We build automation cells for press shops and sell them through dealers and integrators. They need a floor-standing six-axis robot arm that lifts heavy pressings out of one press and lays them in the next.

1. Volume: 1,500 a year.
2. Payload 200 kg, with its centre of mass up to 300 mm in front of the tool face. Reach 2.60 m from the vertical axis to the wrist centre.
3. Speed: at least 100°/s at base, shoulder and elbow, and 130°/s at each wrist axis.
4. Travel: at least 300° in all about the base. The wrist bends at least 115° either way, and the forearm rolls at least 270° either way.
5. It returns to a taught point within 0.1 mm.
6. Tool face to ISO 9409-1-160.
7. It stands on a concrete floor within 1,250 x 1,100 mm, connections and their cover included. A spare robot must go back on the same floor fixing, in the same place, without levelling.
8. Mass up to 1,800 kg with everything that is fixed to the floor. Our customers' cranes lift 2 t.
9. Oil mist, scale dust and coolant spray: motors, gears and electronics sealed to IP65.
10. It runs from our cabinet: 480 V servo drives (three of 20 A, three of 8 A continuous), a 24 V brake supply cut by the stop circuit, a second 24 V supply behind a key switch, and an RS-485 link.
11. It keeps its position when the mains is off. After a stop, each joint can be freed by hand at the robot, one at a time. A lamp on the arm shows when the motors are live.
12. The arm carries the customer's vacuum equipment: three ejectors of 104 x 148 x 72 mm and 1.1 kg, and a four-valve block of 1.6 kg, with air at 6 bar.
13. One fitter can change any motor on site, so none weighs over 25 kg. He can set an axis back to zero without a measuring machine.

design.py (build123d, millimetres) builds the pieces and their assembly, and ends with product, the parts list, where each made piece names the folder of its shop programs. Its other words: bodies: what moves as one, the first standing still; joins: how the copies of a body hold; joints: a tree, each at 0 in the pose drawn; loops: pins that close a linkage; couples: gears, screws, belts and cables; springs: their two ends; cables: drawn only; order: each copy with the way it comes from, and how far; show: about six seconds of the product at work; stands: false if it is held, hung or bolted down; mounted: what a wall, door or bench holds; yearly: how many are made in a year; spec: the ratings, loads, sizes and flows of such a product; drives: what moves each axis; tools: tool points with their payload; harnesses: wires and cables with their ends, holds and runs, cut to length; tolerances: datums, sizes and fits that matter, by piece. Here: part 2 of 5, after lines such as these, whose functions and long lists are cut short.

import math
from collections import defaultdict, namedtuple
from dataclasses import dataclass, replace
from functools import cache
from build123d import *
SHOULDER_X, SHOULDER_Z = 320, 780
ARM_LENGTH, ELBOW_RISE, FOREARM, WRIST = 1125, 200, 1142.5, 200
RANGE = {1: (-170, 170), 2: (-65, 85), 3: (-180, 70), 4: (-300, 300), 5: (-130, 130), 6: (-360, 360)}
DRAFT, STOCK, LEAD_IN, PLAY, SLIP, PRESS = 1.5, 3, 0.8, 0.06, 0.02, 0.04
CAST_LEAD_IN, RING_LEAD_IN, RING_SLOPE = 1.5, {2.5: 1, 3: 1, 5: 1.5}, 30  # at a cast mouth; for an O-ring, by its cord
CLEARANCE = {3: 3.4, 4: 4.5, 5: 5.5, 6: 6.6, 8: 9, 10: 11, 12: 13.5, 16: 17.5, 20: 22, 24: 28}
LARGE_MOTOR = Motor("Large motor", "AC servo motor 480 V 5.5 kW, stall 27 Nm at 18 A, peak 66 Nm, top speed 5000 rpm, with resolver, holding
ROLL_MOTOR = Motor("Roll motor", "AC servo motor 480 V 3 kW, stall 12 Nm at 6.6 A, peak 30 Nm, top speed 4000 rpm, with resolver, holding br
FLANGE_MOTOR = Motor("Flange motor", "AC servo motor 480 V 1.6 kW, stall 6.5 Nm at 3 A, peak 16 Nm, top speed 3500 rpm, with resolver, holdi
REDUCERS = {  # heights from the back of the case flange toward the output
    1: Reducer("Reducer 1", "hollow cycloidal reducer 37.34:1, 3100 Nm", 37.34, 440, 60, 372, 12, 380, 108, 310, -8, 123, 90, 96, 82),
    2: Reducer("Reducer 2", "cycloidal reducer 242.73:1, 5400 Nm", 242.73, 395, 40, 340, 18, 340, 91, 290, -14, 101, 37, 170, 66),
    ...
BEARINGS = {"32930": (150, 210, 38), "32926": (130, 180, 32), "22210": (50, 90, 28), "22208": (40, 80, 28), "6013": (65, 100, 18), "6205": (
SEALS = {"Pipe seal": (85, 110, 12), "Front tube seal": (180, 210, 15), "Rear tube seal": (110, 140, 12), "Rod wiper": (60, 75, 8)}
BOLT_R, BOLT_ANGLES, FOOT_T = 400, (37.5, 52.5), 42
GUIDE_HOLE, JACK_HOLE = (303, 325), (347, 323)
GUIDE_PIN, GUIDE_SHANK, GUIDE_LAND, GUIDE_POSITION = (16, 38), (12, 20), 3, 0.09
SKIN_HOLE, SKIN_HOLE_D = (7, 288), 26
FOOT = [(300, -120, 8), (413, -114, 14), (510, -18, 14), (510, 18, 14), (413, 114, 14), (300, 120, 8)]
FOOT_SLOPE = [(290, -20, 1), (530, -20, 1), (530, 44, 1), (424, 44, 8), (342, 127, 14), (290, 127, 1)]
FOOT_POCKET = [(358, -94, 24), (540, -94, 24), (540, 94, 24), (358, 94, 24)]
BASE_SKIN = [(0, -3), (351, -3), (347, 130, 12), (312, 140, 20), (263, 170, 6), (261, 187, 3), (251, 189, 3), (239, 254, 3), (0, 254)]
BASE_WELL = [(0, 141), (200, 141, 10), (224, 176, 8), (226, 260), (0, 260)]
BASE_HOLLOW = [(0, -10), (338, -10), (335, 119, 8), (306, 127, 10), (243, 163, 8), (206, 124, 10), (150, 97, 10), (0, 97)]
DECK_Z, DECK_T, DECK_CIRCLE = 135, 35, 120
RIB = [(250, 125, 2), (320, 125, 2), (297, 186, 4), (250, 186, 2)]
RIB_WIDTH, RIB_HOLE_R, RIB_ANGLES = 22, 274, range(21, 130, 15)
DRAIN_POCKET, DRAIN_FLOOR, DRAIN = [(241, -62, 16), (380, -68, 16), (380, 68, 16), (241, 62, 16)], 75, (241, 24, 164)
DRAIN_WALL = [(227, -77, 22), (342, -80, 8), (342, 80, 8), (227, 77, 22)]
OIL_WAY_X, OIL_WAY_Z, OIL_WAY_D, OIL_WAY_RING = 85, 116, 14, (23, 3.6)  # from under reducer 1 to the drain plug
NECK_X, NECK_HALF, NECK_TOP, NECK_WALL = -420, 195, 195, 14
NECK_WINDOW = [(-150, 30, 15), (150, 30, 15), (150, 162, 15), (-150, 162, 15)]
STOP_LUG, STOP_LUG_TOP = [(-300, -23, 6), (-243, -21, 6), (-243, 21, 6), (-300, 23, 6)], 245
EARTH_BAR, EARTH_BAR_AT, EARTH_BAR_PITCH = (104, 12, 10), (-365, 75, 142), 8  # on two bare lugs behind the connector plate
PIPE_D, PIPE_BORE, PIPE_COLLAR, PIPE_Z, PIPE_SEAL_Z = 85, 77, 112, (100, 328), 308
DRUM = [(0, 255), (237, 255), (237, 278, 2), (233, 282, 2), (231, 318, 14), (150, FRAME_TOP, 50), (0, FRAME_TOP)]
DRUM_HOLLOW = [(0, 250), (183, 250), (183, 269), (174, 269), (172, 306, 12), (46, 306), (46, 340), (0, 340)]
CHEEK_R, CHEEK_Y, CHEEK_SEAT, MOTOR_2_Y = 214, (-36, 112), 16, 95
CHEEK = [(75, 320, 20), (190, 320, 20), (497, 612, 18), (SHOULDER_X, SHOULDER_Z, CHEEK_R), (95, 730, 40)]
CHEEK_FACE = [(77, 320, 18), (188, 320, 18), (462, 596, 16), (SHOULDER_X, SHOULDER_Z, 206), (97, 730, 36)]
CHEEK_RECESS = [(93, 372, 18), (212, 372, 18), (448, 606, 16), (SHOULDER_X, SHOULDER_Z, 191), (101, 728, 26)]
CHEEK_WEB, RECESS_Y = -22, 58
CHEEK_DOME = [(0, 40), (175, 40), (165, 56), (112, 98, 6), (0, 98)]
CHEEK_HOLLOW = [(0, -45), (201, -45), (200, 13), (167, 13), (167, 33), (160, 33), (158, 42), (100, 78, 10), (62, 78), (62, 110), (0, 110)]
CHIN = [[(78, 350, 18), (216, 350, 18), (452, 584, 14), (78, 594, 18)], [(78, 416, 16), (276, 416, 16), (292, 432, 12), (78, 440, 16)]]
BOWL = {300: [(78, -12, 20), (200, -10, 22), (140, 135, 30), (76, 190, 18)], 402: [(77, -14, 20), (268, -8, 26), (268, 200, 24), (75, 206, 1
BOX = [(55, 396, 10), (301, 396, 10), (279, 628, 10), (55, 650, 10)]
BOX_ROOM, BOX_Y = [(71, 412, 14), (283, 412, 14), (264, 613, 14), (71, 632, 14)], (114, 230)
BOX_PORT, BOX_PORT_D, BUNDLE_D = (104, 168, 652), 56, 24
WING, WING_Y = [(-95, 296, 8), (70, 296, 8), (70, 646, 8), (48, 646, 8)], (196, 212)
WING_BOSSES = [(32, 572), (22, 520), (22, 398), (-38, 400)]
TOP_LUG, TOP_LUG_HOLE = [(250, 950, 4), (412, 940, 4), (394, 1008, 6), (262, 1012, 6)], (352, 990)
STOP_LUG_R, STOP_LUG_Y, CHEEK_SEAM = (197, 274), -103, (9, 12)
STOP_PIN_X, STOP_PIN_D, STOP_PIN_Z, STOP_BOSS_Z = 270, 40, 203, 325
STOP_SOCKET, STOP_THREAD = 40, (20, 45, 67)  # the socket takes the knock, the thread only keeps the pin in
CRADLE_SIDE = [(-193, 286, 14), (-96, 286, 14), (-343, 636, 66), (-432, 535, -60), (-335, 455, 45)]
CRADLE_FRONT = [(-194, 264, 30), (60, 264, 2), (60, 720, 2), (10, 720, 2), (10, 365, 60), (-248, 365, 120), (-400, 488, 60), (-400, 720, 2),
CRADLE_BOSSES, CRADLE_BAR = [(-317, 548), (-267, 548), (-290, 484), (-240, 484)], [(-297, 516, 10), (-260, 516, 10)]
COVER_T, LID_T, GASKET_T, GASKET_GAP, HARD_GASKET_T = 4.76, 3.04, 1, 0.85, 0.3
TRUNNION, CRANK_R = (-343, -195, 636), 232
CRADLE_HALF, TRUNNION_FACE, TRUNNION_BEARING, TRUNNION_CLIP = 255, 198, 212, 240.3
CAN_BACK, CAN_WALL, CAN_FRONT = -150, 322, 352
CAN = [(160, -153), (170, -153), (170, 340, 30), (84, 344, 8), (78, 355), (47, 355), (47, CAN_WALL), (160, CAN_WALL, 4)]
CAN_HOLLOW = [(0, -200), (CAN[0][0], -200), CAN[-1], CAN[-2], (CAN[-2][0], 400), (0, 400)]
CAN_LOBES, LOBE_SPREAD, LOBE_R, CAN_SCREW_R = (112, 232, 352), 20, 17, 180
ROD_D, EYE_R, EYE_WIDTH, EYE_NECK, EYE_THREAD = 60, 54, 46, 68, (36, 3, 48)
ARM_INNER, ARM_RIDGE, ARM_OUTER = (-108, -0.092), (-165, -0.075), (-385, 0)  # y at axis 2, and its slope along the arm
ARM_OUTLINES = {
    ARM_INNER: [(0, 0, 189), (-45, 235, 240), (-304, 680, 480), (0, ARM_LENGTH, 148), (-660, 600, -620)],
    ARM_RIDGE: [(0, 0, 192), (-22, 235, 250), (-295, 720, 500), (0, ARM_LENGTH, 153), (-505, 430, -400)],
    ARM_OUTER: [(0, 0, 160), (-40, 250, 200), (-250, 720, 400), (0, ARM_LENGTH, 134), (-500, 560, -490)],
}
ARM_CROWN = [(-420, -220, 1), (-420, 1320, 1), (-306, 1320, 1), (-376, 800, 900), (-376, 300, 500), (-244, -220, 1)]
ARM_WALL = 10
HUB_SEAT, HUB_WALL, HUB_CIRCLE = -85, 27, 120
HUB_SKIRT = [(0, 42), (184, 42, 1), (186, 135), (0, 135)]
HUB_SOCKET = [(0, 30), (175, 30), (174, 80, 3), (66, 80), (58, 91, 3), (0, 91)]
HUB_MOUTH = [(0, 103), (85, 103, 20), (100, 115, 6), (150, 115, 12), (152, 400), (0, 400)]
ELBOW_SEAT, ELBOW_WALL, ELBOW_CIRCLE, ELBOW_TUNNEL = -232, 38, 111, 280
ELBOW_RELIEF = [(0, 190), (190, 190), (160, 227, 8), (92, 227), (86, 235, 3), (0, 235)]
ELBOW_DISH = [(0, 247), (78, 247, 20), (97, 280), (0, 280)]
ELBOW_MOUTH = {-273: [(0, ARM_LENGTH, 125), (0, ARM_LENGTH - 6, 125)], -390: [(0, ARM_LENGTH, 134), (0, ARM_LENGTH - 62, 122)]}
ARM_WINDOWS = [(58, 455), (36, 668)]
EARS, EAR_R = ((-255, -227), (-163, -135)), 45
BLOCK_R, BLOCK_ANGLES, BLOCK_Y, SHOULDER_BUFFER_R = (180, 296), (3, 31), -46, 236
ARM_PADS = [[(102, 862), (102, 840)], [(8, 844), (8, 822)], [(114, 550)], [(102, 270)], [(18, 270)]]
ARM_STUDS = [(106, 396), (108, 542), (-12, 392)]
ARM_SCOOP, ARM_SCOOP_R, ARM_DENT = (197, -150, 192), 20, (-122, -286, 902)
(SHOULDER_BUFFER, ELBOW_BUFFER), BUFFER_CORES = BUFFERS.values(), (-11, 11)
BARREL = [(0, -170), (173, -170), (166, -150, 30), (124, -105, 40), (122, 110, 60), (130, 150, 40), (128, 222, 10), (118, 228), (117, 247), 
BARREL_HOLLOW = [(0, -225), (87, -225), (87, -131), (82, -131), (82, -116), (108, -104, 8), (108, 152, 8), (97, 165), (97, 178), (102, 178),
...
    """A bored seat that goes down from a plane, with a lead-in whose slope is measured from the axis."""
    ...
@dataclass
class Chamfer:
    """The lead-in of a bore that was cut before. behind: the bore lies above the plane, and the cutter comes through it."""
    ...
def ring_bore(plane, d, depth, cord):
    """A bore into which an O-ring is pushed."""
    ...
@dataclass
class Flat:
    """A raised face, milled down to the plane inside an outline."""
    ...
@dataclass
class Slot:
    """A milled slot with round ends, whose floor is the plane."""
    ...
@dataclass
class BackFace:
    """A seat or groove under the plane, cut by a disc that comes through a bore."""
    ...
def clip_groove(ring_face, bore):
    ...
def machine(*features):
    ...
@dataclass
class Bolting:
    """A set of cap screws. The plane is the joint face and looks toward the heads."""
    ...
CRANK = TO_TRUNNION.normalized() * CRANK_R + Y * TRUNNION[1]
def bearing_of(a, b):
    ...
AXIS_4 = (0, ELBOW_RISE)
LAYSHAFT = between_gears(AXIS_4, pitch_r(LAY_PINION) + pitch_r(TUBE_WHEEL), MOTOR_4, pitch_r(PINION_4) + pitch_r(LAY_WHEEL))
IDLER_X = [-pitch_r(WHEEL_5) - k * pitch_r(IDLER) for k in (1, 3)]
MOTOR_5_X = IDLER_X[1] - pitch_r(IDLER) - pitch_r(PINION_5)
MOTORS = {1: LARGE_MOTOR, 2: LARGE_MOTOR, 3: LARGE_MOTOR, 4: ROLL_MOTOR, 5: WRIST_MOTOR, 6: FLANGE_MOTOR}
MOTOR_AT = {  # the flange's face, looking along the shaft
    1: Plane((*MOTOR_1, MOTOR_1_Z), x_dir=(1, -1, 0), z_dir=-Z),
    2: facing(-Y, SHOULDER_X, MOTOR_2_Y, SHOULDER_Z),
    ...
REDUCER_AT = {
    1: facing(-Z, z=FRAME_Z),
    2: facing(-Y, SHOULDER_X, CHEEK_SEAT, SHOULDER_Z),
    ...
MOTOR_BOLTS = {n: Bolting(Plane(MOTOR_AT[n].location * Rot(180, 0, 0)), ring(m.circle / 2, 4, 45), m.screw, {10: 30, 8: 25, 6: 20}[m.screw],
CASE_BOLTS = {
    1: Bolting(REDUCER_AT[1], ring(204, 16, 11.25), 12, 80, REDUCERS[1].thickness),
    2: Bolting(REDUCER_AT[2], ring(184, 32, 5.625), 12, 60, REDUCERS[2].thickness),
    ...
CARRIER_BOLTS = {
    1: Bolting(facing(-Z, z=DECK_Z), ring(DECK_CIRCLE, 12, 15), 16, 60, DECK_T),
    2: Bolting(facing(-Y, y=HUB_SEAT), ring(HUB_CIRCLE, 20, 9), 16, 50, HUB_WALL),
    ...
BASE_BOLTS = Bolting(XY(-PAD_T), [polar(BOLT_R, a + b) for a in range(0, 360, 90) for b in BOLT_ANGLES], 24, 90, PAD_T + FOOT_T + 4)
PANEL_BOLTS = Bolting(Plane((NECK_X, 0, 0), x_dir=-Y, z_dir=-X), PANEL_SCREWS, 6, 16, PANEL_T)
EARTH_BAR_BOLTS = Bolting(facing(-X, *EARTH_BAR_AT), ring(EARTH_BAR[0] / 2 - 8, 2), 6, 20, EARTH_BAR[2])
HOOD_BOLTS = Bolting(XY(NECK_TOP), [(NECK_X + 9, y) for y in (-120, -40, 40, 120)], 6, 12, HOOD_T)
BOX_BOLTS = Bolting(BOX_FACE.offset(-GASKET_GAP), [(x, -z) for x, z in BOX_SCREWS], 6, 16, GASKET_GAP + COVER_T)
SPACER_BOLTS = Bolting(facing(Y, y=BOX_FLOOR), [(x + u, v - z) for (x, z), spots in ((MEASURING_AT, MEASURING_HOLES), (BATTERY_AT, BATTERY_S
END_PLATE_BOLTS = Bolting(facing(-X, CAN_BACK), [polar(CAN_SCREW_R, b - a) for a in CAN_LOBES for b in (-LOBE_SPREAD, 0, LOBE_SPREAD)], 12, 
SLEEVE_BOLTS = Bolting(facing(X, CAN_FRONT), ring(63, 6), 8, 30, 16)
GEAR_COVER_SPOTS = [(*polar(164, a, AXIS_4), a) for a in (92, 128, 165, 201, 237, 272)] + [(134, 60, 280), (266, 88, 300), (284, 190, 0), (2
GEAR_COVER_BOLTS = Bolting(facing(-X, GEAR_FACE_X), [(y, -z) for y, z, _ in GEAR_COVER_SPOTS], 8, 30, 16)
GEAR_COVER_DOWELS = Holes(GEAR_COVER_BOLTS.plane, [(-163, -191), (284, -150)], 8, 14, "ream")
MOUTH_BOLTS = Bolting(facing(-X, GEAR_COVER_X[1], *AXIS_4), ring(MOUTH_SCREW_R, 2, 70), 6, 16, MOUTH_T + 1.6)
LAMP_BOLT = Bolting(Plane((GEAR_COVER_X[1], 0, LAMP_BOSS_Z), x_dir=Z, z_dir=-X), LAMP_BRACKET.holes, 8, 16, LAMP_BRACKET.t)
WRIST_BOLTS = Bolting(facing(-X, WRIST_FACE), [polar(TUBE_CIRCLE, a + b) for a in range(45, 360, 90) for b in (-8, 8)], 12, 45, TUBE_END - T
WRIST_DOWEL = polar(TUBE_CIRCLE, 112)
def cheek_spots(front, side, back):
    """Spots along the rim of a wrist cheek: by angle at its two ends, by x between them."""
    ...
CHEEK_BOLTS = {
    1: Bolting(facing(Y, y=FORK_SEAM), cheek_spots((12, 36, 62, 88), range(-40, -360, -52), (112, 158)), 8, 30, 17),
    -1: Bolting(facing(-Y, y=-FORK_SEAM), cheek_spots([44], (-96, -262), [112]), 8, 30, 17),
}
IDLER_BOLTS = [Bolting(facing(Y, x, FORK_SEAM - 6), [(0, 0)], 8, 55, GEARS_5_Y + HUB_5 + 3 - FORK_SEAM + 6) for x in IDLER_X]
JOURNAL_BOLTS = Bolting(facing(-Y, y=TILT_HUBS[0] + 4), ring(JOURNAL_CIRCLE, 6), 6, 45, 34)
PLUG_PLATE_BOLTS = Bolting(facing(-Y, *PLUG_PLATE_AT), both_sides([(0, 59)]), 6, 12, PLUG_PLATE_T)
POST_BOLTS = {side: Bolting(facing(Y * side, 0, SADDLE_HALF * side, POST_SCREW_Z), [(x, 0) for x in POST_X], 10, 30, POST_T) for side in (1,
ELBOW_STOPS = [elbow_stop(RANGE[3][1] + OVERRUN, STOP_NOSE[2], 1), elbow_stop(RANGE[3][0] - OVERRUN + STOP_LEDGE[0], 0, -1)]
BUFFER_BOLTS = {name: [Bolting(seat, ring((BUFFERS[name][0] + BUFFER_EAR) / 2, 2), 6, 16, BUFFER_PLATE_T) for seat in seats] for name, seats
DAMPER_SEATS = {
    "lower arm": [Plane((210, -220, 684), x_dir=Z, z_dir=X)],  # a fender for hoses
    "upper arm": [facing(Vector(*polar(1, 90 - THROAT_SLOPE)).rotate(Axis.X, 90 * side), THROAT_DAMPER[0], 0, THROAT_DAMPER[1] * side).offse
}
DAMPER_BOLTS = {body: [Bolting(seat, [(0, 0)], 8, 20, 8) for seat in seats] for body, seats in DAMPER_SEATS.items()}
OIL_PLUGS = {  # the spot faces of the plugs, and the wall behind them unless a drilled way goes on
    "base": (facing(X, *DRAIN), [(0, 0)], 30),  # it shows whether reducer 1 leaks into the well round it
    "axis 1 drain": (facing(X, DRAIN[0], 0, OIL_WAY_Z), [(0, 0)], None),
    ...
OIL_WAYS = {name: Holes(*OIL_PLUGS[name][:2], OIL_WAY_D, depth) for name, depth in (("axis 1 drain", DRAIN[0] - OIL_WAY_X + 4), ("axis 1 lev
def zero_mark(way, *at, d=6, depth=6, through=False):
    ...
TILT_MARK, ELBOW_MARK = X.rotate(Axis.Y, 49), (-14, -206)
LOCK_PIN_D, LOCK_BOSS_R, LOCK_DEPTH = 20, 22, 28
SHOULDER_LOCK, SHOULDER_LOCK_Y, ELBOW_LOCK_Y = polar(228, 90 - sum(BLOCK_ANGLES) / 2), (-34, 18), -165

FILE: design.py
ZERO_MARKS = {
    "Base": [zero_mark(Y, 0, 242, 238)],
    "Frame": [zero_mark(Y, 0, DRUM[1][0], 265), zero_mark(X, SHOULDER_X + CHEEK_R - 0.6, -20, SHOULDER_Z),
              zero_mark(Y, SHOULDER_X + SHOULDER_LOCK[0], SHOULDER_LOCK_Y[1], SHOULDER_Z + SHOULDER_LOCK[1], d=LOCK_PIN_D, depth=52, through=True)],
    "Lower arm": [zero_mark(X, 184.4, -60, 0), zero_mark(Y, ELBOW_MARK[0], ELBOW_BLOCK_Y, ARM_LENGTH + ELBOW_MARK[1], d=LOCK_PIN_D, depth=LOCK_DEPTH),
                  zero_mark(Y, SHOULDER_LOCK[0], BLOCK_Y, SHOULDER_LOCK[1], d=LOCK_PIN_D, depth=LOCK_DEPTH)],
    "Arm housing": [zero_mark(-Y, ELBOW_MARK[0], ELBOW_LOCK_Y, ELBOW_MARK[1], d=LOCK_PIN_D, depth=73, through=True), zero_mark(Y, 212, 128.2, ELBOW_RISE)],
    "Tube shaft": [zero_mark(Y, 254 - FOREARM, 114, 0)],
    "Wrist fork": [zero_mark(TILT_MARK, *(TILT_MARK * (FORK_R + 0.5) + Y * 132))],
    "Tilt housing": [zero_mark(TILT_MARK, *(TILT_MARK * 68 + Y * 71)), zero_mark(Z, 112, 0, TILT_R)],
    "Tool flange": [zero_mark(Z, WRIST - 10, 0, 100)],
}


def seat(at, normal, toward):
    return Plane(at, x_dir=toward, z_dir=normal)


Hold = namedtuple("Hold", "bracket body seat bore")  # the clamp in the base sits on a cast lug and faces the window
HOLDS = {
    "base": Hold(None, "base", seat((-240, -70, 72), -X, Y), 33),
    "frame": Hold("Cable bracket", "frame", seat((48, 0, 630), -X, Z), 33),
    "frame side": Hold("Cable bracket", "frame", seat((92, -42, 628), -Y, -Z), 30),
    "shoulder": Hold("Frame bracket", "frame", seat((118, -42, 392), -Y, Z.rotate(Axis.Y, 28)), 30),
    "arm foot": Hold("Arm bracket", "lower arm", seat((43, ARM_BRACKET_Y, 370), Y, -Z), 30),
    "arm head": Hold("Arm bracket", "lower arm", seat((57, ARM_BRACKET_Y, 805), Y, Z), 30),
    "saddle": Hold("Cable bracket", "arm housing", seat((184, 0, 333), Z, -Y), 30),
    "gear case": Hold("Cable bracket", "arm housing", seat((-186, 190, 50), -Z, -X), 16),
    "neck": Hold("Wrist bracket", "upper arm", seat((-420, 42, 0), -Y, -X), 16),
    "cheek": Hold("Wrist bracket", "upper arm", seat((-160, -116, 0), -Y, -X), 11),
}


def bracket_bolts(hold):
    """The screws of a bracket; those in the lower arm come from outside, through its wall."""
    bracket = BRACKETS[hold.bracket]
    if hold.body == "lower arm":
        return Bolting(Plane(hold.seat.location * Rot(180, 0, 0)), bracket.holes, 6, 30, ARM_BRACKET_Y - ARM_OUTER[0] - 2)
    return Bolting(hold.seat, bracket.holes, 6, 12 if bracket.t < 4 else 16, bracket.t)


def clamp_bolts(hold):
    """The screws of a clamp; its bundle runs along x of their plane. The frame bracket carries it on its inner side."""
    face = hold.seat
    if size := BRACKETS.get(hold.bracket):
        side = -1 if hold.bracket == "Frame bracket" else 1
        face = Plane(face.location * facing(Z * side, size.reach - TONGUE_END / 2, 0, size.rise + size.t / 2).offset(size.t / 2).location)
    return Bolting(face, both_sides([(0, CLAMP_SPREAD[hold.bore])]), CLAMP_SCREW, 8 if size else 12, CLAMP_T)


def bracket_bosses(body, depth, mode=Mode.ADD):
    for hold in HOLDS.values():
        if hold.body == body:
            half = BRACKETS[hold.bracket].width / 2 + 5
            pad(oblong(-17, 17, -half, half, 10), hold.seat.offset, -depth, 0, mode=mode)


def bracket_holes(body):
    return [bracket_bolts(hold).tapped() for hold in HOLDS.values() if hold.body == body]


def plug_holes(body):
    face, spots, wall = OIL_PLUGS[body]
    return {"seats of the oil plugs": Holes(face, spots, 24, 0, "seat", above=14), "oil holes": Holes(face, spots, 16, wall or 14, "tap", bool(wall))}


# ================================================================ Base
def base_foot():
    with BuildPart() as foot:
        pad(rounded(FOOT), XY, -STOCK, 135)
        extrude(outline(rounded(FOOT_SLOPE), XZ(0)), 130, both=True, mode=Mode.INTERSECT)
        pad(rounded(FOOT_POCKET), XY, 140, FOOT_T + 2.5, edge=5, draft=3, mode=CUT)
    return foot.part


@cache
def base_hollow():
    with BuildPart() as hollow:
        turn(BASE_HOLLOW)
        pad(oblong(NECK_X + NECK_WALL + 4, -262, NECK_WALL - NECK_HALF, NECK_HALF - NECK_WALL, 14), XY, -10, NECK_TOP - NECK_WALL, edge=6)
        pad(rounded(DRAIN_WALL), XY, 170, DRAIN_FLOOR - 14, edge=4, mode=CUT)
        pad(oblong(130, 240, -20, 20, 10), XY, 170, OIL_WAY_Z - 17, edge=8, mode=CUT)
    return hollow.part


@cache
def base_casting():
    with BuildPart() as rib:
        pad(oblong(245, 330, -RIB_WIDTH / 2 - 3, RIB_WIDTH / 2 + 3, 6), XY, 120, 190, draft=3)
        extrude(outline(rounded(RIB), XZ(0)), 20, both=True, mode=Mode.INTERSECT)
    with BuildPart() as base:
        turn(BASE_SKIN)
        add([Rot(0, 0, angle) * base_foot() for angle in range(45, 360, 90)])
        add([Rot(0, 0, side * angle) * rib.part for angle in RIB_ANGLES for side in (1, -1)])
        pad(oblong(NECK_X - 12, -190, -NECK_HALF, NECK_HALF, 20), XY, -STOCK, NECK_TOP, edge=6)
        split(bisect_by=YZ(NECK_X))
        pad(rounded(STOP_LUG), XY, NECK_TOP - 5, STOP_LUG_TOP, edge=3)
        pad(rounded(DRAIN_POCKET), XY, 250, DRAIN_FLOOR, edge=8, draft=1, mode=CUT)
        turn(BASE_WELL, mode=CUT)
        add(base_hollow(), mode=CUT)
        lug = HOLDS["base"].seat.origin
        pad(oblong(lug.X, lug.X + 22, lug.Y - 14, lug.Y + 14, 3), XY, 168, lug.Z - 38, edge=2, draft=0)
        for u, _ in EARTH_BAR_BOLTS.spots:
            lug = Vector(EARTH_BAR_AT) + Y * u
            pad(oblong(lug.X - STOCK, lug.X + 20, lug.Y - 9, lug.Y + 9, 3), XY, NECK_TOP - 5, lug.Z - 10, edge=2, draft=0)
        for spot in both_sides([SKIN_HOLE]):
            pad([(*spot, SKIN_HOLE_D / 2)], XY, 175, 120, draft=0, mode=CUT)
        turn(tube(0, PIPE_D - 2 * STOCK, 80, 150), mode=CUT)
        pad(rounded(NECK_WINDOW), YZ, NECK_X - 1, NECK_X + 30, draft=0, mode=CUT)
    return base.part


GUIDES = [(side * GUIDE_HOLE[0], side * GUIDE_HOLE[1]) for side in (1, -1)]
BASE_CUTS = {
    "underside": Flat(facing(-Z), oblong(-450, 400, -400, 400, 30)),
    "seats of the reducer screws": CARRIER_BOLTS[1].seats(),
    "seat of the carrier": Bore(XY(DECK_Z + 6), REDUCERS[1].carrier, 6, CAST_LEAD_IN),
    "oil hole under the carrier": Holes(XY(DECK_Z), [(OIL_WAY_X, 0)], 12, DECK_Z - OIL_WAY_Z - 1),
    "seat of the pipe collar": Bore(XY(DECK_Z), PIPE_COLLAR + 1, 5, 0, fit=False),
    "bore for the pipe": Bore(XY(DECK_Z - 5), PIPE_D, 35),
    "reducer screws": CARRIER_BOLTS[1].clear().from_behind(),
    "seats of the bolts": Holes(XY(FOOT_T), BASE_BOLTS.spots, 48, 0, "seat"),
    "bolt holes": Holes(XY(FOOT_T), BASE_BOLTS.spots, CLEARANCE[24], FOOT_T, through=True),
    "guide holes": Holes(facing(-Z), both_sides(GUIDES), GUIDE_PIN[0] + SLIP, FOOT_T + 2, "ream", True),
    "jacking holes": Holes(facing(-Z), both_sides([(side * JACK_HOLE[0], JACK_HOLE[1]) for side in (1, -1)]), 20, FOOT_T + 2, "tap", True),
    "holes for extra stops": Holes(XY(RIB[2][1]), both_sides([polar(RIB_HOLE_R, a) for a in RIB_ANGLES]), 10, 45, "tap", True, 1),
    "hood screws": HOOD_BOLTS.tapped(),
    "seats of the earth bar": Holes(EARTH_BAR_BOLTS.plane, EARTH_BAR_BOLTS.spots, 28, 0, "seat"),
    **plug_holes("base"),
    **{f"{label} of the drain": cut for label, cut in plug_holes("axis 1 drain").items()},
}
BASE_DRILLED = [PANEL_BOLTS.tapped(24), EARTH_BAR_BOLTS.tapped(), clamp_bolts(HOLDS["base"]).tapped(), OIL_WAYS["axis 1 drain"], *ZERO_MARKS["Base"]]


def make_base():
    with BuildPart() as base:
        add(base_casting())
        machine(*BASE_CUTS.values(), *BASE_DRILLED)
    return base.part


# ================================================================ Frame
def frame_stop(angle, way):
    """The lug that a buffer of the lower arm meets; its face lies flat on the buffer whose seat stands at angle from upright."""
    inner, outer = STOP_LUG_R
    corners = [(0, inner), (0, outer), (way * 24, outer), (way * 84, inner - 12)]
    return rounded([(*tuple(Vector(u + way * SHOULDER_BUFFER[2], v).rotate(Axis.Z, -angle) + Vector(SHOULDER_X, SHOULDER_Z))[:2], 5) for u, v in corners])


FRAME_STOPS = [frame_stop(RANGE[2][1] + BLOCK_ANGLES[1] + 1, 1), frame_stop(RANGE[2][0] + BLOCK_ANGLES[0] - 1, -1)]
SHOULDER, MOTOR_PAD = facing(Y, SHOULDER_X, 0, SHOULDER_Z), oblong(-80, 80, -80, 80, 24)


@cache
def frame_cradle():
    with BuildPart() as cradle:
        pad(CRADLE_SIDE, XZ, TRUNNION[1] - CRADLE_HALF, TRUNNION[1] + CRADLE_HALF, edge=7, draft=0, both=True)
        extrude(outline(rounded(CRADLE_FRONT), YZ(-450)), 450, dir=X, mode=Mode.INTERSECT)
        for x, z in CRADLE_BOSSES:
            pad([(x, z, 18)], XZ, TRUNNION[1] - CRADLE_HALF + 20, TRUNNION[1] - CRADLE_HALF - 10, edge=3, draft=5)
        pad(CRADLE_BAR, XZ, TRUNNION[1] - CRADLE_HALF + 10, TRUNNION[1] - CRADLE_HALF - 8, edge=2, draft=5)
    return cradle.part


@cache
def frame_casting():
    with BuildPart() as recess:
        pad(CHEEK_RECESS, XZ, BOX_Y[1] + 10, CHEEK_WEB, edge=8, draft=0)
        turn([(0, -40), (CHEEK_R, -40), (CHEEK_R, RECESS_Y, 10), (0, RECESS_Y)], SHOULDER, CUT)
        turn(CHEEK_DOME, SHOULDER, CUT)
    with BuildPart() as frame:
        pad(CHEEK, XZ, 5, CHEEK_Y[0], edge=3)
        loft([outline(CHEEK, XZ(5)), outline(CHEEK_FACE, XZ(CHEEK_Y[1]))], ruled=True)
        fillet(frame.edges().group_by(Axis.Y)[-1], 6)
        pad([(SHOULDER_X, SHOULDER_Z, CHEEK_R + 1)], XZ, *CHEEK_SEAM, draft=0)
        loft([outline(CHIN[0], XZ(CHEEK_Y[1] - 12)), outline(CHIN[1], XZ(BOX_Y[1] - 4))], ruled=True)
        loft([outline(circles, XY(z)) for z, circles in BOWL.items()], ruled=True)
        pad([(STOP_PIN_X + 8, 2, 44), (190, 14, 48)], XY, 425, STOP_BOSS_Z - STOCK, edge=6, draft=4)
        add(recess.part, mode=CUT)
        pad([(STOP_PIN_X, 0, 31)], XY, STOP_BOSS_Z, 420, edge=6)
        turn(DRUM)
        add(frame_cradle())
        pad(rounded(BOX), XZ, BOX_Y[0] - 8, BOX_Y[1] + STOCK, draft=0)
        pad([(0, 0, 36)], facing(Z, *BOX_PORT).offset, -14, STOCK)
        pad(rounded(WING), XZ, *WING_Y, edge=4)
        for x, z in WING_BOSSES:
            pad([(x, z, 16)], XZ, WING_Y[0] + 4, WING_Y[1] + 8, edge=2, draft=8)
        pad(rounded(TOP_LUG), XZ, CHEEK_Y[0] + 1, 14, edge=3)
        pad([(SHOULDER_X + SHOULDER_LOCK[0], SHOULDER_Z + SHOULDER_LOCK[1], LOCK_BOSS_R)], XZ, *SHOULDER_LOCK_Y, edge=3)
        for lug in FRAME_STOPS:
            pad(lug, XZ, 0, STOP_LUG_Y, edge=2)
        bracket_bosses("frame", 14)
        face, spots, wall = OIL_PLUGS["frame"]
        for spot in spots:
            pad([(*spot, 23)], face.offset, -wall, STOCK, edge=2, draft=6)
        pad(grown(MOTOR_PAD, 14), MOTOR_AT[1].offset, 2, -200, draft=0, mode=CUT)
        pad(MOTOR_PAD, MOTOR_AT[1].offset, 40, -STOCK, draft=0)
        pad(rounded(BOX_ROOM), XZ, BOX_Y[1] + 10, BOX_Y[0] + 6, edge=6, mode=CUT)
        turn(tube(0, BOX_PORT_D - 2 * STOCK, -40, 10), facing(Z, *BOX_PORT), CUT)
        turn(CHEEK_HOLLOW, SHOULDER, CUT)
        turn(DRUM_HOLLOW, mode=CUT)
        pad([(STOP_PIN_X, 0, STOP_PIN_D / 2 - STOCK)], XY, STOP_BOSS_Z - 5, STOP_BOSS_Z + STOP_SOCKET - STOCK, edge=2, draft=0, mode=CUT)
        turn(tube(0, LARGE_MOTOR.spigot - 2 * STOCK, -10, 52), MOTOR_AT[1], CUT)
        turn(tube(0, 76, -300, 300), facing(Y, *TRUNNION), CUT)
    return frame.part


def motor_seat(n, wall, screws=True, across=None):
    """Spigot bore, seat and tapped holes of a motor, all cut from the side of the gears."""
    motor = MOTORS[n]
    return {
        f"bore for motor {n}": Bore(MOTOR_AT[n].offset(wall), motor.spigot, wall + STOCK + 1, 0, above=STOCK),
        f"seat of motor {n}": BackFace(MOTOR_AT[n], across or motor.side * 1.3, motor.spigot),
        f"lead-in for motor {n}": Chamfer(MOTOR_AT[n], motor.spigot, RING_LEAD_IN[3], RING_SLOPE, behind=True),
        **({f"screws of motor {n}": MOTOR_BOLTS[n].tapped(wall).from_behind()} if screws else {}),
    }

FRAME_CUTS = {
    "face for reducer 1": Flat(REDUCER_AT[1], [(0, 0, 240)]),
    "pilot for reducer 1": ring_bore(REDUCER_AT[1], REDUCERS[1].spigot, REDUCERS[1].spigot_length + 2, 5),
    "screws of reducer 1": CASE_BOLTS[1].tapped(),
    "seat of the stop pin": Bore(facing(-Z, STOP_PIN_X, 0, STOP_BOSS_Z), STOP_PIN_D + 10, 0, 0, fit=False),
    "socket of the stop pin": Bore(facing(-Z, STOP_PIN_X, 0, STOP_BOSS_Z), STOP_PIN_D, STOP_SOCKET),
    "thread for the stop pin": Holes(facing(-Z, STOP_PIN_X, 0, STOP_BOSS_Z + STOP_SOCKET), [(0, 0)], STOP_THREAD[0], 31, "tap"),
    "seat of motor 1": Flat(MOTOR_BOLTS[1].plane, grown(MOTOR_PAD, 1)),
    "bore for motor 1": ring_bore(MOTOR_BOLTS[1].plane, LARGE_MOTOR.spigot, 14, 3),
    "screws of motor 1": MOTOR_BOLTS[1].tapped(),
    "seat of the pipe seal": Bore(facing(-Z, z=PIPE_SEAL_Z - 2), SEALS["Pipe seal"][1], 14, CAST_LEAD_IN),
    "face for the grommet": Flat(facing(Z, *BOX_PORT), [(0, 0, 37)]),
    "bore for the grommet": Bore(facing(Z, *BOX_PORT), BOX_PORT_D, 32, fit=False),
    "face for reducer 2": Bore(REDUCER_AT[2], REDUCERS[2].flange + 3, 0, 0, fit=False),
    "pilot for reducer 2": ring_bore(REDUCER_AT[2], REDUCERS[2].spigot, REDUCERS[2].spigot_length + 2, 5),
    "screws of reducer 2": CASE_BOLTS[2].tapped(),
    "bore for motor 2": Bore(MOTOR_AT[2].offset(17), LARGE_MOTOR.spigot, 21, 0),
    "seat of motor 2": Flat(MOTOR_BOLTS[2].plane, [(0, 0, 118)]),
    "lead-in for motor 2": Chamfer(MOTOR_BOLTS[2].plane, LARGE_MOTOR.spigot, RING_LEAD_IN[3], RING_SLOPE),
    "screws of motor 2": MOTOR_BOLTS[2].tapped(19),
    "face for the board cover": Flat(BOX_BOLTS.plane, rounded([(x, -z, r) for x, z, r in BOX])),
    "screws of the board cover": BOX_BOLTS.tapped(),
    "seats of the board spacers": SPACER_BOLTS.seats(4, 12),
    **plug_holes("frame"),
    **{f"{label} of axis 1": cut for label, cut in plug_holes("drum").items()},
    **{f"{label} for the level of axis 1": cut for label, cut in plug_holes("axis 1 level").items()},
    "left fork pocket screws": Holes(facing(Y, y=WING_Y[1] + 8), [(x, -z) for x, z in WING_BOSSES], 10, 14, "tap"),
    "right fork pocket screws": Holes(facing(-Y, y=TRUNNION[1] - CRADLE_HALF - 10), CRADLE_BOSSES, 12, 22, "tap"),
    "hole for an extra stop": Holes(facing(Y, TOP_LUG_HOLE[0], 14, TOP_LUG_HOLE[1] + 9), [(0, 0)], 12, 20, "tap"),
    **{f"{name} trunnion bearing": Bore(facing(Y * side, *TRUNNION).offset(CRADLE_HALF), housing_seat("22210"), CRADLE_HALF - TRUNNION_BEARING, 1) for name, side in (("left", 1), ("right", -1))},
    **{f"{name} circlip groove": clip_groove(facing(Y * side, *TRUNNION).offset(TRUNNION_CLIP), 90) for name, side in (("left", 1), ("right", -1))},
}
EAR_TOP = facing(Z, *TRUNNION).offset(CRADLE_SIDE[2][2])
TRUNNION_GREASE = Holes(EAR_TOP, both_sides([(0, TRUNNION_BEARING + BEARINGS["22210"][2] / 2)]), 6, CRADLE_SIDE[2][2] - BEARINGS["22210"][1] / 2, "tap", True)
FRAME_DRILLED = [SPACER_BOLTS.tapped(), *bracket_holes("frame"), TRUNNION_GREASE, Holes(EAR_TOP, both_sides([(0, 242)]), 8, 10, "tap"), OIL_WAYS["axis 1 level"], *ZERO_MARKS["Frame"]]


def make_frame():
    with BuildPart() as frame:
        add(frame_casting())
        machine(*FRAME_CUTS.values(), *FRAME_DRILLED)
    return frame.part


# ================================================================ Lower arm
HUB, ELBOW = facing(-Y), facing(-Y, z=ARM_LENGTH)
HUB_OIL_HOLES = Holes(HUB.offset(HUB_SOCKET[-1][1] + 24), ring(42, 4, 45), 8, 24, "tap", True)
ELBOW_DRAINS = Holes(ELBOW.offset(ELBOW_TUNNEL), [polar(144, angle) for angle in range(258, 283, 8)], 8, ELBOW_TUNNEL - ELBOW_RELIEF[2][1], through=True, above=0.1)
ARM_BRACKET_BOLTS = [bracket_bolts(hold) for hold in HOLDS.values() if hold.body == "lower arm"]


def at_stop(stop, *spots):
    """Corners that lie so far outward of a buffer's middle, and so far ahead of its seat."""
    return [(p.X, p.Z, 6) for p in (stop.from_local_coords((out, 0, ahead)) for out, ahead in spots)]


ELBOW_POCKETS = [rounded(at_stop(stop, (-130, 0), (56, 0), (56, 225), (-130, 225))) for stop in ELBOW_STOPS]
ELBOW_BLOCK = rounded(at_stop(ELBOW_STOPS[0], (-50, 8), (50, 8)) + at_stop(ELBOW_STOPS[1], (50, 8), (-50, 8)))


def arm_plane(level):
    y, slope = level
    return Plane((0, y, 0), x_dir=X, z_dir=(0, -1, slope))


def arm_body(wall):
    """The faceted body of the lower arm, or the room inside a wall."""
    sketches = []
    for level, circles in ARM_OUTLINES.items():
        stretch = math.hypot(1, level[1])
        sketches.append(outline([(u, v * stretch, r - wall) for u, v, r in circles], arm_plane(level).offset(wall * (level == ARM_INNER))))
    with BuildPart() as body:
        loft(sketches, ruled=True)
        extrude(outline(rounded([(y + wall, z, r) for y, z, r in ARM_CROWN]), YZ(0)), 400, both=True, mode=CUT)
        if not wall:
            blend(body, 7)
    return body.part


@cache
def arm_core():
    with BuildPart() as core:
        add(arm_body(ARM_WALL))
        pad(oblong(-300, 300, 110, ARM_LENGTH - 100, 1), XZ, 0, -400, draft=0, mode=Mode.INTERSECT)
        turn(tube(0, 330, 0, 400), HUB, CUT)
        pad([(0, ARM_LENGTH - 30, 166)], XZ, 0, -400, draft=0, mode=CUT)
        for shape in (ELBOW_BLOCK, *ELBOW_POCKETS):
            pad(grown(shape, ARM_WALL), XZ, ELBOW_BLOCK_Y, ELBOW_POCKET_Y - ARM_WALL, draft=0, mode=CUT)
        pad([(*polar(SHOULDER_BUFFER_R, 90 - sum(BLOCK_ANGLES) / 2), 28)], XZ, -180, BLOCK_Y - LOCK_DEPTH - 12, edge=10, draft=2)
        pad(oblong(-35, 100, -312, -175, 45), XY, 100, 230, draft=0)
        pad(oblong(-66, 88, -344, -ELBOW_TUNNEL, 31), XY, ARM_LENGTH - 240, ARM_LENGTH - 80, draft=0)
        for x, z in ARM_WINDOWS:
            pad([(x, z - 16, 30), (x, z + 16, 30)], arm_plane(ARM_INNER).offset, -30, 30, draft=0)
        bracket_bosses("lower arm", 14, CUT)
        pad([(*ARM_SCOOP[::2], ARM_SCOOP_R + ARM_WALL)], XZ, -100, ARM_SCOOP[1] - 18, edge=6, draft=0, mode=CUT)
    return core.part


@cache
def arm_casting():
    inner, outer = BLOCK_R
    block = [(*polar(r, 90 - a), 4) for r, a in ((inner, BLOCK_ANGLES[0]), (outer, BLOCK_ANGLES[0]), (outer + 8, sum(BLOCK_ANGLES) / 2), (outer, BLOCK_ANGLES[1]), (inner, BLOCK_ANGLES[1]))]
    with BuildPart() as arm:
        add(arm_body(0))
        turn(HUB_SKIRT, HUB)
        for y0, y1 in EARS:
            pad([(CRANK.X, CRANK.Z, EAR_R), (-110, -110, 25), (-140, 60, 25)], XZ, y0, y1, edge=4, draft=0, both=True)
        pad(rounded(block), XZ, -140, BLOCK_Y, edge=3, draft=0)
        pad(oblong(-40, 40, -33, 33, 12), DAMPER_SEATS["lower arm"][0].offset, -32, 0, edge=3, draft=5)
        for spots in ARM_PADS + [[(bolts.plane.origin.X + v, bolts.plane.origin.Z) for _, v in bolts.spots] for bolts in ARM_BRACKET_BOLTS]:
            pad([(x, z, 16) for x, z in spots], XZ, -366, ARM_OUTER[0] + 2, edge=2, draft=10)
        for x, z in ARM_STUDS:
            pad([(x, z, 17)], arm_plane(ARM_INNER).offset, 4, -8, edge=3, draft=10)
        add(arm_core(), mode=CUT)
        turn(HUB_SOCKET, HUB, CUT)
        turn(HUB_MOUTH, HUB, CUT)
        turn(ELBOW_RELIEF, ELBOW, CUT)
        pad(ELBOW_BLOCK, XZ, ELBOW_POCKET_Y - 9, ELBOW_BLOCK_Y, edge=1.5)
        for pocket in ELBOW_POCKETS:
            pad(pocket, XZ, ELBOW_BLOCK_Y + 10, ELBOW_POCKET_Y, edge=2, draft=0, mode=CUT)
        loft([outline(circles, XZ(y)) for y, circles in ELBOW_MOUTH.items()], ruled=True, mode=CUT)
        turn(ELBOW_DISH, ELBOW, CUT)
        pad([(*ARM_SCOOP[::2], ARM_SCOOP_R + 1)], XZ, -110, ARM_SCOOP[1], edge=4, mode=CUT)
        pad(rounded([(-40, -12, 4), (32, -12, 4), (12, 30, 4)]), Plane(ARM_DENT, x_dir=(-0.09, 0, 0.95), z_dir=(-0.95, -0.3, -0.09)).offset, 8, -3, draft=10, mode=CUT)
        for spot in HUB_OIL_HOLES.spots:
            pad([(*spot, 12)], HUB_OIL_HOLES.plane.offset, -15, 0, edge=1.5, draft=6)
        pad([(CRANK.X, CRANK.Z, EYE_R + 5)], XZ, EARS[0][1], EARS[1][0], draft=0, mode=CUT)
    return arm.part


ARM_CUTS = {
    "seat of carrier 2": Bore(facing(Y, y=HUB_SEAT + 5), REDUCERS[2].carrier, 5, CAST_LEAD_IN),
    "seat of carrier 3": Bore(facing(Y, 0, ELBOW_SEAT + 5, ARM_LENGTH), REDUCERS[3].carrier, 5, CAST_LEAD_IN),
    "face of the inner ear": Bore(facing(Y, CRANK.X, EARS[1][1] - 2, CRANK.Z), 66, 0, 0, fit=False),
    "bores for the eye pin": Bore(facing(Y, CRANK.X, EARS[1][1] - 2, CRANK.Z), 50, EARS[1][1] - EARS[0][0] + 2),
    "screws of carrier 2": CARRIER_BOLTS[2].clear().from_behind(),
    "screws of carrier 3": CARRIER_BOLTS[3].clear().from_behind(),
    "face of the outer ear": Bore(facing(-Y, CRANK.X, EARS[0][0] + 2, CRANK.Z), 66, 0, 0, fit=False),
    "screw seats in the hub": CARRIER_BOLTS[2].seats(),
    "screw seats in the elbow": CARRIER_BOLTS[3].seats(),
    "holes for equipment": Holes(facing(-Y, y=ARM_OUTER[0] + 2), [spot for spots in ARM_PADS for spot in spots], 8, 10, "tap"),
}
ARM_DRILLED = [
    *(replace(bolt.tapped(), depth=20) for bolt in DAMPER_BOLTS["lower arm"]),
    *(bolts.tapped() for pair in BUFFER_BOLTS.values() for bolts in pair),
    *(bolts.clear() for bolts in ARM_BRACKET_BOLTS),
    Holes(facing(Y, *ARM_SCOOP), [(0, 0)], 8, 10, "tap"),
    Holes(facing(Y, y=BLOCK_Y), [(66, -242)], 10, 14, "tap"),
    *ZERO_MARKS["Lower arm"],
]


def make_lower_arm():
    with BuildPart() as arm:
        add(arm_casting())
        machine(*ARM_CUTS.values(), HUB_OIL_HOLES, ELBOW_DRAINS, *ARM_DRILLED)
    return arm.part


# ================================================================ Balancer housing
def lobed(r):
    """The outline of the balancer's rear flange: three lobes of three screws, with flatter sides between."""
    lobes = [[(*polar(CAN_SCREW_R, a - LOBE_SPREAD - 4), r), (*polar(60, a), CAN_SCREW_R - 60 + r), (*polar(CAN_SCREW_R, a + LOBE_SPREAD + 4), r), (*polar(20, a + 60), 137 + r)] for a in CAN_LOBES]
    return [circle for lobe in lobes for circle in lobe]


@cache
def balancer_casting():
    with BuildPart() as can:
        turn([(0, CAN[1][1]), *CAN[1:5], (0, CAN[4][1])], facing(X))
        for side in (1, -1):
            pad([(0, 0, 62)], facing(Y * side).offset, 150, TRUNNION_FACE + STOCK, edge=3, draft=10)
            blend(can, 10)
        pad(rounded([(50, 155, 2), (122, 155, 2), (104, 198, 8), (68, 198, 8)]), XZ, -9, 9, edge=1.5, draft=0, both=True)
        pad(lobed(LOBE_R), YZ, CAN_BACK - STOCK, CAN_BACK + 38, edge=3, draft=0)
        turn(CAN_HOLLOW, facing(X), CUT)
    return can.part


BALANCER_CUTS = {
    "rear face": Flat(END_PLATE_BOLTS.plane, [(0, 0, 205)]),
    "screws of the end plate": END_PLATE_BOLTS.tapped(),
    "front face": Flat(SLEEVE_BOLTS.plane, [(0, 0, 85)]),
    "bore for the guide sleeve": Bore(SLEEVE_BOLTS.plane, 100, CAN_FRONT - CAN_WALL + 1),
    "screws of the guide sleeve": SLEEVE_BOLTS.tapped(),
    **{f"{name} trunnion face": Flat(facing(Y * side).offset(TRUNNION_FACE), [(0, 0, 60)]) for name, side in (("left", 1), ("right", -1))},
    **{f"{name} trunnion bore": Bore(facing(Y * side).offset(TRUNNION_FACE), 50, 33) for name, side in (("left", 1), ("right", -1))},
}
BALANCER_DRILLED = [Holes(facing(Y, 86, 9, 184), [(0, 0)], 14, 18, through=True)]


def make_balancer_housing():
    with BuildPart() as can:
        add(balancer_casting())
        machine(*BALANCER_CUTS.values(), *BALANCER_DRILLED)
    return can.part


# ================================================================ Arm housing and its gear cover
ALONG_4 = facing(X, 0, *AXIS_4)


@cache
def housing_room():
    with BuildPart() as room:
        pad(GEAR_ROOM, YZ, GEAR_FACE_X - 10, LAY_FRONT_X - STOCK, edge=5)
        pad([(150, 205, 50), *grown(GEAR_ROOM[1:3], -2), (172, 240, 50)], YZ, LAY_FRONT_X - 10, GEAR_WALL_X, edge=5)
        pad([(*MOTOR_4, 51)], YZ, LAY_FRONT_X - 10, GEAR_WALL_X, draft=0)
        pad([(*LAYSHAFT, 35)], YZ, GEAR_WALL_X + 5, LAY_FRONT_X - STOCK, mode=CUT)
        turn(BARREL_HOLLOW, ALONG_4)
        turn(tube(0, ROLL_MOTOR.spigot - 2 * STOCK, -10, 25), MOTOR_AT[4])
    return room.part


@cache
def housing_casting():
    half = LARGE_MOTOR.side / 2 + 6
    with BuildPart() as housing:
        turn(BARREL, ALONG_4)
        pad(oblong(*SADDLE_X, -SADDLE_HALF, SADDLE_HALF, 6), XY, 280, SADDLE_Z, edge=3, draft=0)
        pad(GEAR_CASE, YZ, GEAR_FACE_X - STOCK, -148, edge=14, draft=0)
        pad([(100, 100, 30), *grown(GEAR_CASE[1:3], -1), (160, 215, 109), (70, 275, 30)], YZ, -170, MOTOR_4_X + STOCK, edge=8, draft=0)
        pad(WEB, XZ, *WEB_Y, edge=10, draft=0, both=True)
        turn(RING, HUB)
        pad(rounded(FRONT_LUG), XZ, -96, RING_Y + 3, edge=3, draft=0, both=True)
        pad(oblong(*STOP_NOSE, 4), XZ, RING_Y + 10, STOP_NOSE_Y, edge=2, draft=0)
        ledge = zip((STOP_NOSE[0] + 3, STOP_NOSE[1], STOP_NOSE[1] - 20, STOP_NOSE[0] + 8), (STOP_LEDGE[0], STOP_LEDGE[0], STOP_LEDGE[1] - 8, STOP_LEDGE[1]))
        pad(rounded([(*polar(r, -angle), 4) for r, angle in ledge]), XZ, -98, STOP_NOSE_Y, edge=2, draft=0)
        pad([(*WEB_BOSS, 17)], XZ, WEB_Y[1] - 10, WEB_Y[1] + 6, edge=2, draft=6)
        pad([(*BARREL_BOSS[::2], 15)], XZ, 85, BARREL_BOSS[1], edge=2, draft=4)
        pad(rounded(NOSE_LUG), YZ, *NOSE_LUG_X, edge=3, draft=0, both=True)
        pad([NOSE_BOSS], YZ, NOSE_LUG_X[1] - 2, NOSE_LUG_X[1] + 6, edge=1.5, draft=6)
        pad(LOW_LUG, XZ, -92, RING_Y + 3, edge=4, draft=0, both=True)
        pad([(*ELBOW_MARK, LOCK_BOSS_R)], XZ, RING_Y + 13, ELBOW_LOCK_Y, edge=2)
        bracket_bosses("arm housing", 18)
        pad([(*FILL_BOSS[1:], 19)], YZ, -120, FILL_BOSS[0] - 2, edge=3)
        pad(oblong(-half, half, -half, half, 22), XZ, 250, MOTOR_3_Y + STOCK, draft=0, mode=CUT)
        turn(RING_HOLLOW, HUB, CUT)
        add(housing_room(), mode=CUT)
    return housing.part


HOUSING_CUTS = {
    "face for the gear cover": Flat(GEAR_COVER_BOLTS.plane, oblong(-180, 300, -380, -20, 30)),
    "face of the rear bearing boss": Bore(facing(-X, LAY_FRONT_X, *AXIS_4), 200, 0, 0, fit=False),
    "rear tube bearing": Bore(facing(-X, LAY_FRONT_X, *AXIS_4), housing_seat("32926"), REAR_BEARING_X - LAY_FRONT_X),
    "layshaft bearing": Bore(facing(-X, LAY_FRONT_X - STOCK, *LAYSHAFT), housing_seat("NJ204"), BEARINGS["NJ204"][2] + STOCK, CAST_LEAD_IN),
    "relief behind the layshaft": Holes(facing(-X, LAY_FRONT_X + 17, *LAYSHAFT), [(0, 0)], 38, 0, "seat", above=24),
    **motor_seat(4, MOTOR_4_X - GEAR_WALL_X, screws=False, across=160),
    "screws of the gear cover": GEAR_COVER_BOLTS.tapped(),
    "dowels of the gear cover": GEAR_COVER_DOWELS,
    "nose": Flat(ALONG_4.offset(NOSE_X), [(0, 0, 120)]),
    "front tube bearing": Bore(ALONG_4.offset(NOSE_X), housing_seat("32930"), NOSE_X - FRONT_BEARING_X),
    "face for reducer 3": Flat(REDUCER_AT[3], [(0, 0, 172)]),
    "pilot for reducer 3": ring_bore(REDUCER_AT[3], REDUCERS[3].spigot, REDUCERS[3].spigot_length + 2, 5),
    "screws of reducer 3": CASE_BOLTS[3].tapped(),
    **motor_seat(3, 19),
    **plug_holes("arm housing"),
    **{f"{label}, {name}": cut for name in ("axis 3 fill", "axis 4 drain") for label, cut in plug_holes(name).items()},
}
HOUSING_DRILLED = [
    MOTOR_BOLTS[4].tapped(),
    *(bolts.tapped() for bolts in POST_BOLTS.values()),
    *bracket_holes("arm housing"),
    *(Holes(facing(Y, *at), [(0, 0)], 8, 12, "tap") for at in (BARREL_BOSS, (SADDLE_HOLE[0], SADDLE_HALF, SADDLE_HOLE[1]))),
    OIL_WAYS["axis 3 fill"],
    *ZERO_MARKS["Arm housing"],
]


def make_arm_housing():
    with BuildPart() as housing:
        add(housing_casting())
        machine(*HOUSING_CUTS.values(), *HOUSING_DRILLED)
    return housing.part


@cache
def gear_cover_casting():
    shoulder, back = GEAR_COVER_X
    with BuildPart() as room:
        loft([outline(GEAR_ROOM, YZ(GEAR_FACE_X + 5)), outline(grown(GEAR_ROOM, -1.2), YZ(shoulder + 2)), outline(grown(GEAR_COVER_BACK, -2), YZ(back + 10))], ruled=True)
        pad([(*AXIS_4, 84)], YZ, back, REAR_SEAL_X + 2, edge=3, mode=CUT)
        pad([(*LAYSHAFT, 36)], YZ, back, LAY_REAR_X + 2, edge=3, mode=CUT)
        for angle in LAY_RIB_ANGLES:
            pad([(*polar(r, angle, LAYSHAFT), LAY_RIB_T / 2) for r in (0, LAY_RIB_REACH)], YZ, back, LAY_RIB_X, edge=2, mode=CUT)
            blend(room, 3)
        for bolts in (MOUTH_BOLTS, LAMP_BOLT):
            for spot in bolts.spots:
                pad([(*spot, 10)], bolts.plane.offset, 0, -26, edge=3, mode=CUT)
    with BuildPart() as cover:
        loft([outline(GEAR_CASE, YZ(GEAR_FACE_X + STOCK)), outline(grown(GEAR_CASE, -2), YZ(shoulder)), outline(GEAR_COVER_BACK, YZ(back))], ruled=True)
        fillet([e for e in cover.edges() if e.bounding_box().size.X < 0.1 and e.center().X < shoulder + 1], 14)
        pad([(0, LAMP_BOSS_Z, 17), (0, LAMP_BOSS_Z - 34, 24)], YZ, shoulder + 4, back, draft=3)
        add(room.part, mode=CUT)
        pad([(*AXIS_4, 62)], YZ, GEAR_FACE_X, back - 5, mode=CUT)
        pad([(*LAYSHAFT, 20.5)], YZ, LAY_REAR_X + 3, back + 12, edge=5, mode=CUT)
    return cover.part


# One dowel locates the cover in a round hole; the other clocks it in a slot that points at the first
(CLOCKING_DOWEL, LOCATING_DOWEL), DOWEL_SEAT = mirrored(GEAR_COVER_DOWELS.spots), GEAR_COVER_DOWELS.d + SLIP
DOWEL_SLOT = [(*polar(side * DOWEL_FLOAT, bearing_of(CLOCKING_DOWEL, LOCATING_DOWEL), CLOCKING_DOWEL), DOWEL_SEAT / 2) for side in (1, -1)]
GEAR_COVER_CUTS = {
    "joint face": Flat(facing(X, GEAR_FACE_X - HARD_GASKET_T), grown(GEAR_CASE, 5)),
    "dowel hole": replace(GEAR_COVER_DOWELS, plane=facing(X, GEAR_FACE_X), spots=[LOCATING_DOWEL], d=DOWEL_SEAT),
    "dowel slot": Slot(DOWEL_SLOT, facing(X, GEAR_FACE_X - GEAR_COVER_DOWELS.depth), GEAR_COVER_DOWELS.depth),
    "seat of the seal": Bore(facing(X, REAR_SEAL_X + 2, *AXIS_4), SEALS["Rear tube seal"][1], SEALS["Rear tube seal"][2] + 2, CAST_LEAD_IN),
    "layshaft bearing": Bore(facing(X, LAY_REAR_X + 2, *LAYSHAFT), housing_seat("NJ204"), BEARINGS["NJ204"][2] + 2.3, CAST_LEAD_IN),  # the ribs of the two bearings leave the layshaft 0.3 of float
    "screw holes": GEAR_COVER_BOLTS.clear().from_behind(),
    "screw pockets": replace(GEAR_COVER_BOLTS.seats(55, 28), spots=[polar(7, -outward, (y, -z)) for y, z, outward in GEAR_COVER_SPOTS]),
    "screws of the cable mouth": MOUTH_BOLTS.tapped(),
    "oil level hole": plug_holes("gear cover")["oil holes"],
    "screw of the lamp bracket": LAMP_BOLT.tapped(),
}


def make_gear_cover():
    with BuildPart() as cover:
        add(gear_cover_casting())
        machine(*GEAR_COVER_CUTS.values())
    return cover.part


# ================================================================ Wrist castings
def cheek_outline(by=0, back=FORK_BACK):
    return [(0, 0, FORK_R + by), (back, 0, FORK_R + by + (FORK_BACK_R - FORK_R) * back / FORK_BACK)]


@cache
def fork_room():
    with BuildPart() as room:
        pad(FORK_ROOM, XZ, -118, 112, edge=10, draft=0, both=True)
        pad(cheek_outline(OIL_WALL - CHEEK_RIM, GEAR_POCKET_BACK), XZ, FORK_SEAM + 10, GEAR_POCKET_FLOOR - OIL_WALL, edge=6 + OIL_WALL, mode=CUT)
        pad([(MOTOR_5_X, 0, 80), (IDLER_X[1] - 4, 0, 16), (MOTOR_5_X, 0, 80), (FORK_BACK, 0, 76)], XZ, 60, MOTOR_AT[5].origin.Y - STOCK, edge=3, draft=0)
        pad(cheek_outline(-CHEEK_RIM), XZ, -FORK_SEAM - 10, -FORK_GAP - 13, edge=6)
        pad([(0, 0, 62)], XZ, -FORK_GAP, JOURNAL_BEARING_Y - 20, edge=2, mode=CUT)
        turn(NECK_HOLLOW, facing(X))
        pad([(0, 10, 10), (0, -10, 10)], HOLDS["neck"].seat.offset, -84, 0, mode=CUT)
        pad([(0, 10, 12), (0, -10, 12)], HOLDS["cheek"].seat.offset, -10, 0, mode=CUT)
        for u, v in PLUG_PLATE_BOLTS.spots:
            pad([(u, v, 8), (u - 8, 1.5 * v, 12)], PLUG_PLATE_BOLTS.plane.offset, -20, 0, mode=CUT)
    return room.part

@cache
def fork_casting():
    with BuildPart() as gear_room:
        pad(cheek_outline(-CHEEK_RIM, GEAR_POCKET_BACK), XZ, FORK_SEAM + 10, GEAR_POCKET_FLOOR, edge=6)
        pad([(0, 0, 106)], XZ, FORK_GAP, CASE_BOLTS[5].plane.origin.Y + STOCK, mode=CUT)
        pad([(x, 0, 22) for x in IDLER_X], XZ, FORK_GAP, FORK_SEAM + 20, mode=CUT)
    with BuildPart() as fork:
        loft([outline(cheek_outline(), XZ(-FORK_SEAM - STOCK)), outline(FORK_WAIST, XZ(0)), outline(cheek_outline(), XZ(FORK_SEAM + STOCK))])
        turn(FORK_NECK, facing(X))
        blend(fork, 18)
        pad(rounded(THROAT), XZ, -FORK_GAP, FORK_GAP, edge=30, draft=0, both=True, mode=CUT)
        blend(fork, 12)
        for side in (1, -1):
            notch = pad(rounded(CALIBRATION_NOTCH), XZ, side * (FORK_GAP - 4), side * (FORK_GAP + 20), draft=12, mode=Mode.PRIVATE)
            add(Rot(0, 26, 0) * Pos(8, 0, 0) * notch, mode=CUT)
        for seat in DAMPER_SEATS["upper arm"]:
            pad(oblong(-40, 40, -34, 34, 12), seat.offset, -8, 0, edge=2, draft=10)
        add(fork_room(), mode=CUT)
        add(gear_room.part, mode=CUT)
        turn(tube(0, REDUCERS[5].body - 2 * STOCK, 80, 150), facing(Y), CUT)
        turn(tube(0, BEARINGS["6013"][1] - 2 * STOCK, 80, 150), facing(-Y), CUT)
    return fork.part


FORK_CUTS = {
    **{f"face of the {name} cheek": Flat(CHEEK_BOLTS[side].plane, cheek_outline(5)) for name, side in (("gear", 1), ("cable", -1))},
    **{f"screws of the {name} cheek": CHEEK_BOLTS[side].tapped() for name, side in (("gear", 1), ("cable", -1))},
    "face for reducer 5": Bore(CASE_BOLTS[5].plane, REDUCERS[5].flange + 1, 0, 0, above=26, fit=False),
    "pilot for reducer 5": ring_bore(CASE_BOLTS[5].plane, REDUCERS[5].body, 28, 2.5),
    "support bearing, in line": Bore(facing(Y, y=-FORK_GAP), housing_seat("6013"), 26, 0),
    "lead-in for the support bearing": Chamfer(facing(-Y, y=JOURNAL_BEARING_Y - 20), housing_seat("6013"), CAST_LEAD_IN),
    "screws of reducer 5": CASE_BOLTS[5].tapped(),
    **{f"seat of idler pin {k}": Bore(facing(Y, x, FORK_SEAM), 25, 6) for k, x in enumerate(IDLER_X, 1)},
    "screw of idler pin 1": replace(IDLER_BOLTS[0].tapped(), above=10),
    "screw of idler pin 2": replace(IDLER_BOLTS[1].tapped(16), above=10),
    **motor_seat(5, 19),
}
FORK_END_CUTS = {
    "face for the tube": Flat(WRIST_BOLTS.plane, [(0, 0, 118)]),
    "pilot for the tube": Bore(WRIST_BOLTS.plane, TUBE_SPIGOT, 9),
    "screws of the tube": WRIST_BOLTS.tapped(),
    "dowel hole": Holes(WRIST_BOLTS.plane, [WRIST_DOWEL], 10, 14, "ream"),
}
FORK_DRILLED = [
    *(bolts.tapped() for bolts in (*DAMPER_BOLTS["upper arm"], PLUG_PLATE_BOLTS)),
    *bracket_holes("upper arm"),
    *(Holes(Plane(Rot(angle, 0, 0) * facing(Z, *RIM_HOLE).location), [(0, 0)], 7, 3) for angle in range(0, 360, 60)),
    Holes(facing(-Z, *FLANK_HOLE), [(0, 0)], 4, 4),
    *ZERO_MARKS["Wrist fork"],
]


def make_wrist_fork():
    with BuildPart() as fork:
        add(fork_casting())
        machine(*FORK_CUTS.values(), *FORK_END_CUTS.values(), *FORK_DRILLED)
    return fork.part


def cheek_cover_levels(side):
    """How far the cover stands outside the cheek's outline, and at what height."""
    wall, height, bevel = CHEEK_COVERS[side]
    return (0.7, -2), (-0.5, wall), (-bevel, height)


def cheek_cover_edge(side):
    """The outline of the joint face."""
    (foot, low), (shoulder, high), _ = cheek_cover_levels(side)
    return cheek_outline(foot + (shoulder - foot) * (GASKET_GAP - low) / (high - low))


@cache
def cheek_cover_casting(side):
    height = CHEEK_COVERS[side][1]
    with BuildPart() as cover:
        loft([outline(cheek_outline(by), XY(z)) for by, z in cheek_cover_levels(side)], ruled=True)
        fillet([e for e in cover.edges() if e.bounding_box().size.Z < 0.1 and e.center().Z > 1], 5)
        pad(cheek_outline(0.5 - CHEEK_RIM), XY, -4, height - 6, edge=11, draft=2, mode=CUT)
        if side > 0:
            _, spots, boss = OIL_PLUGS["gear cheek cover"]
            pad([(*spots[0], 17)], XY, height - 5, height - 4 - boss, edge=2, draft=5)
    return cover.part


def cheek_cover_cuts(side):
    bolts, holder = CHEEK_BOLTS[side], cheek_spots([], (-10, -170), [])
    return {
        "screw holes": replace(bolts.clear(above=24), depth=bolts.grip - GASKET_GAP).seen_from(bolts.plane),
        "screw pockets": bolts.seats(36).seen_from(bolts.plane),
        **({"seats for a hose holder": Holes(XY(24), holder, 12, 0, "seat", above=18), "holes for a hose holder": Holes(XY(24), holder, 8, 13, "tap")} if side < 0
           else {label: cut.seen_from(bolts.plane) for label, cut in plug_holes("gear cheek cover").items()}),
        "joint face": Flat(facing(-Z, z=GASKET_GAP), cheek_outline(5)),
    }


def cheek_cover(side):
    with BuildPart() as cover:
        add(cheek_cover_casting(side))
        machine(*cheek_cover_cuts(side).values())
    return cover.part


def make_gear_cheek_cover():
    return cheek_cover(1)


def make_cable_cheek_cover():
    return cheek_cover(-1)


@cache
def tilt_casting():
    half = FLANGE_MOTOR.side / 2 + 4
    with BuildPart() as tilt:
        turn([(0, -66), (TILT_R - 2, -66, 30), (TILT_R, TILT_FACE + STOCK), (0, TILT_FACE + STOCK)], facing(X))
        pad([(0, 0, 64), (140, -70, 30), (140, 70, 30)], XZ, -100, 100, draft=0, mode=Mode.INTERSECT)
        turn([(0, TILT_HUBS[0] - STOCK), (67, TILT_HUBS[0] - STOCK), (68, TILT_HUBS[1] + STOCK), (0, TILT_HUBS[1] + STOCK)], facing(Y))
        pad([(-22, 0, half), (-120, 0, half)], XY, -100, 100, draft=0, mode=CUT)
        pad(oblong(-half, half, -half, half, 20), YZ, -100, MOTOR_6_X - STOCK, draft=0, mode=CUT)
        pad(oblong(LEAD_CHANNEL_Y, 0, -14, 14, 6), YZ, -100, 0, draft=0, mode=CUT)  # the motor's leads lie here as it slides in
        turn(TILT_HOLLOW, facing(X), CUT)
    return tilt.part


TILT_CUTS = {
    "face for reducer 6": Flat(REDUCER_AT[6], [(0, 0, 84)]),
    "pilot for reducer 6": ring_bore(REDUCER_AT[6], REDUCERS[6].spigot, REDUCERS[6].spigot_length + 2, 2.5),
    "screws of reducer 6": CASE_BOLTS[6].tapped(),
    **motor_seat(6, 12),
    "face of the driven hub": Flat(facing(Y, y=TILT_HUBS[1]), [(0, 0, 72)]),
    "seat of carrier 5": Bore(facing(Y, y=TILT_HUBS[1]), CARRIER_5_PILOT, 3),
    "screws of carrier 5": CARRIER_BOLTS[5].tapped(),
    "face of the cable hub": Flat(facing(-Y, y=TILT_HUBS[0]), [(0, 0, 72)]),
    "cable way": Holes(facing(-Y, y=TILT_HUBS[0]), [(0, 0)], JOURNAL_BORE, 46, through=True),
    "seat of the journal": Bore(facing(-Y, y=TILT_HUBS[0]), BEARINGS["6013"][0], 4),
    "screws of the journal": JOURNAL_BOLTS.tapped(),
    **plug_holes("tilt housing"),
}
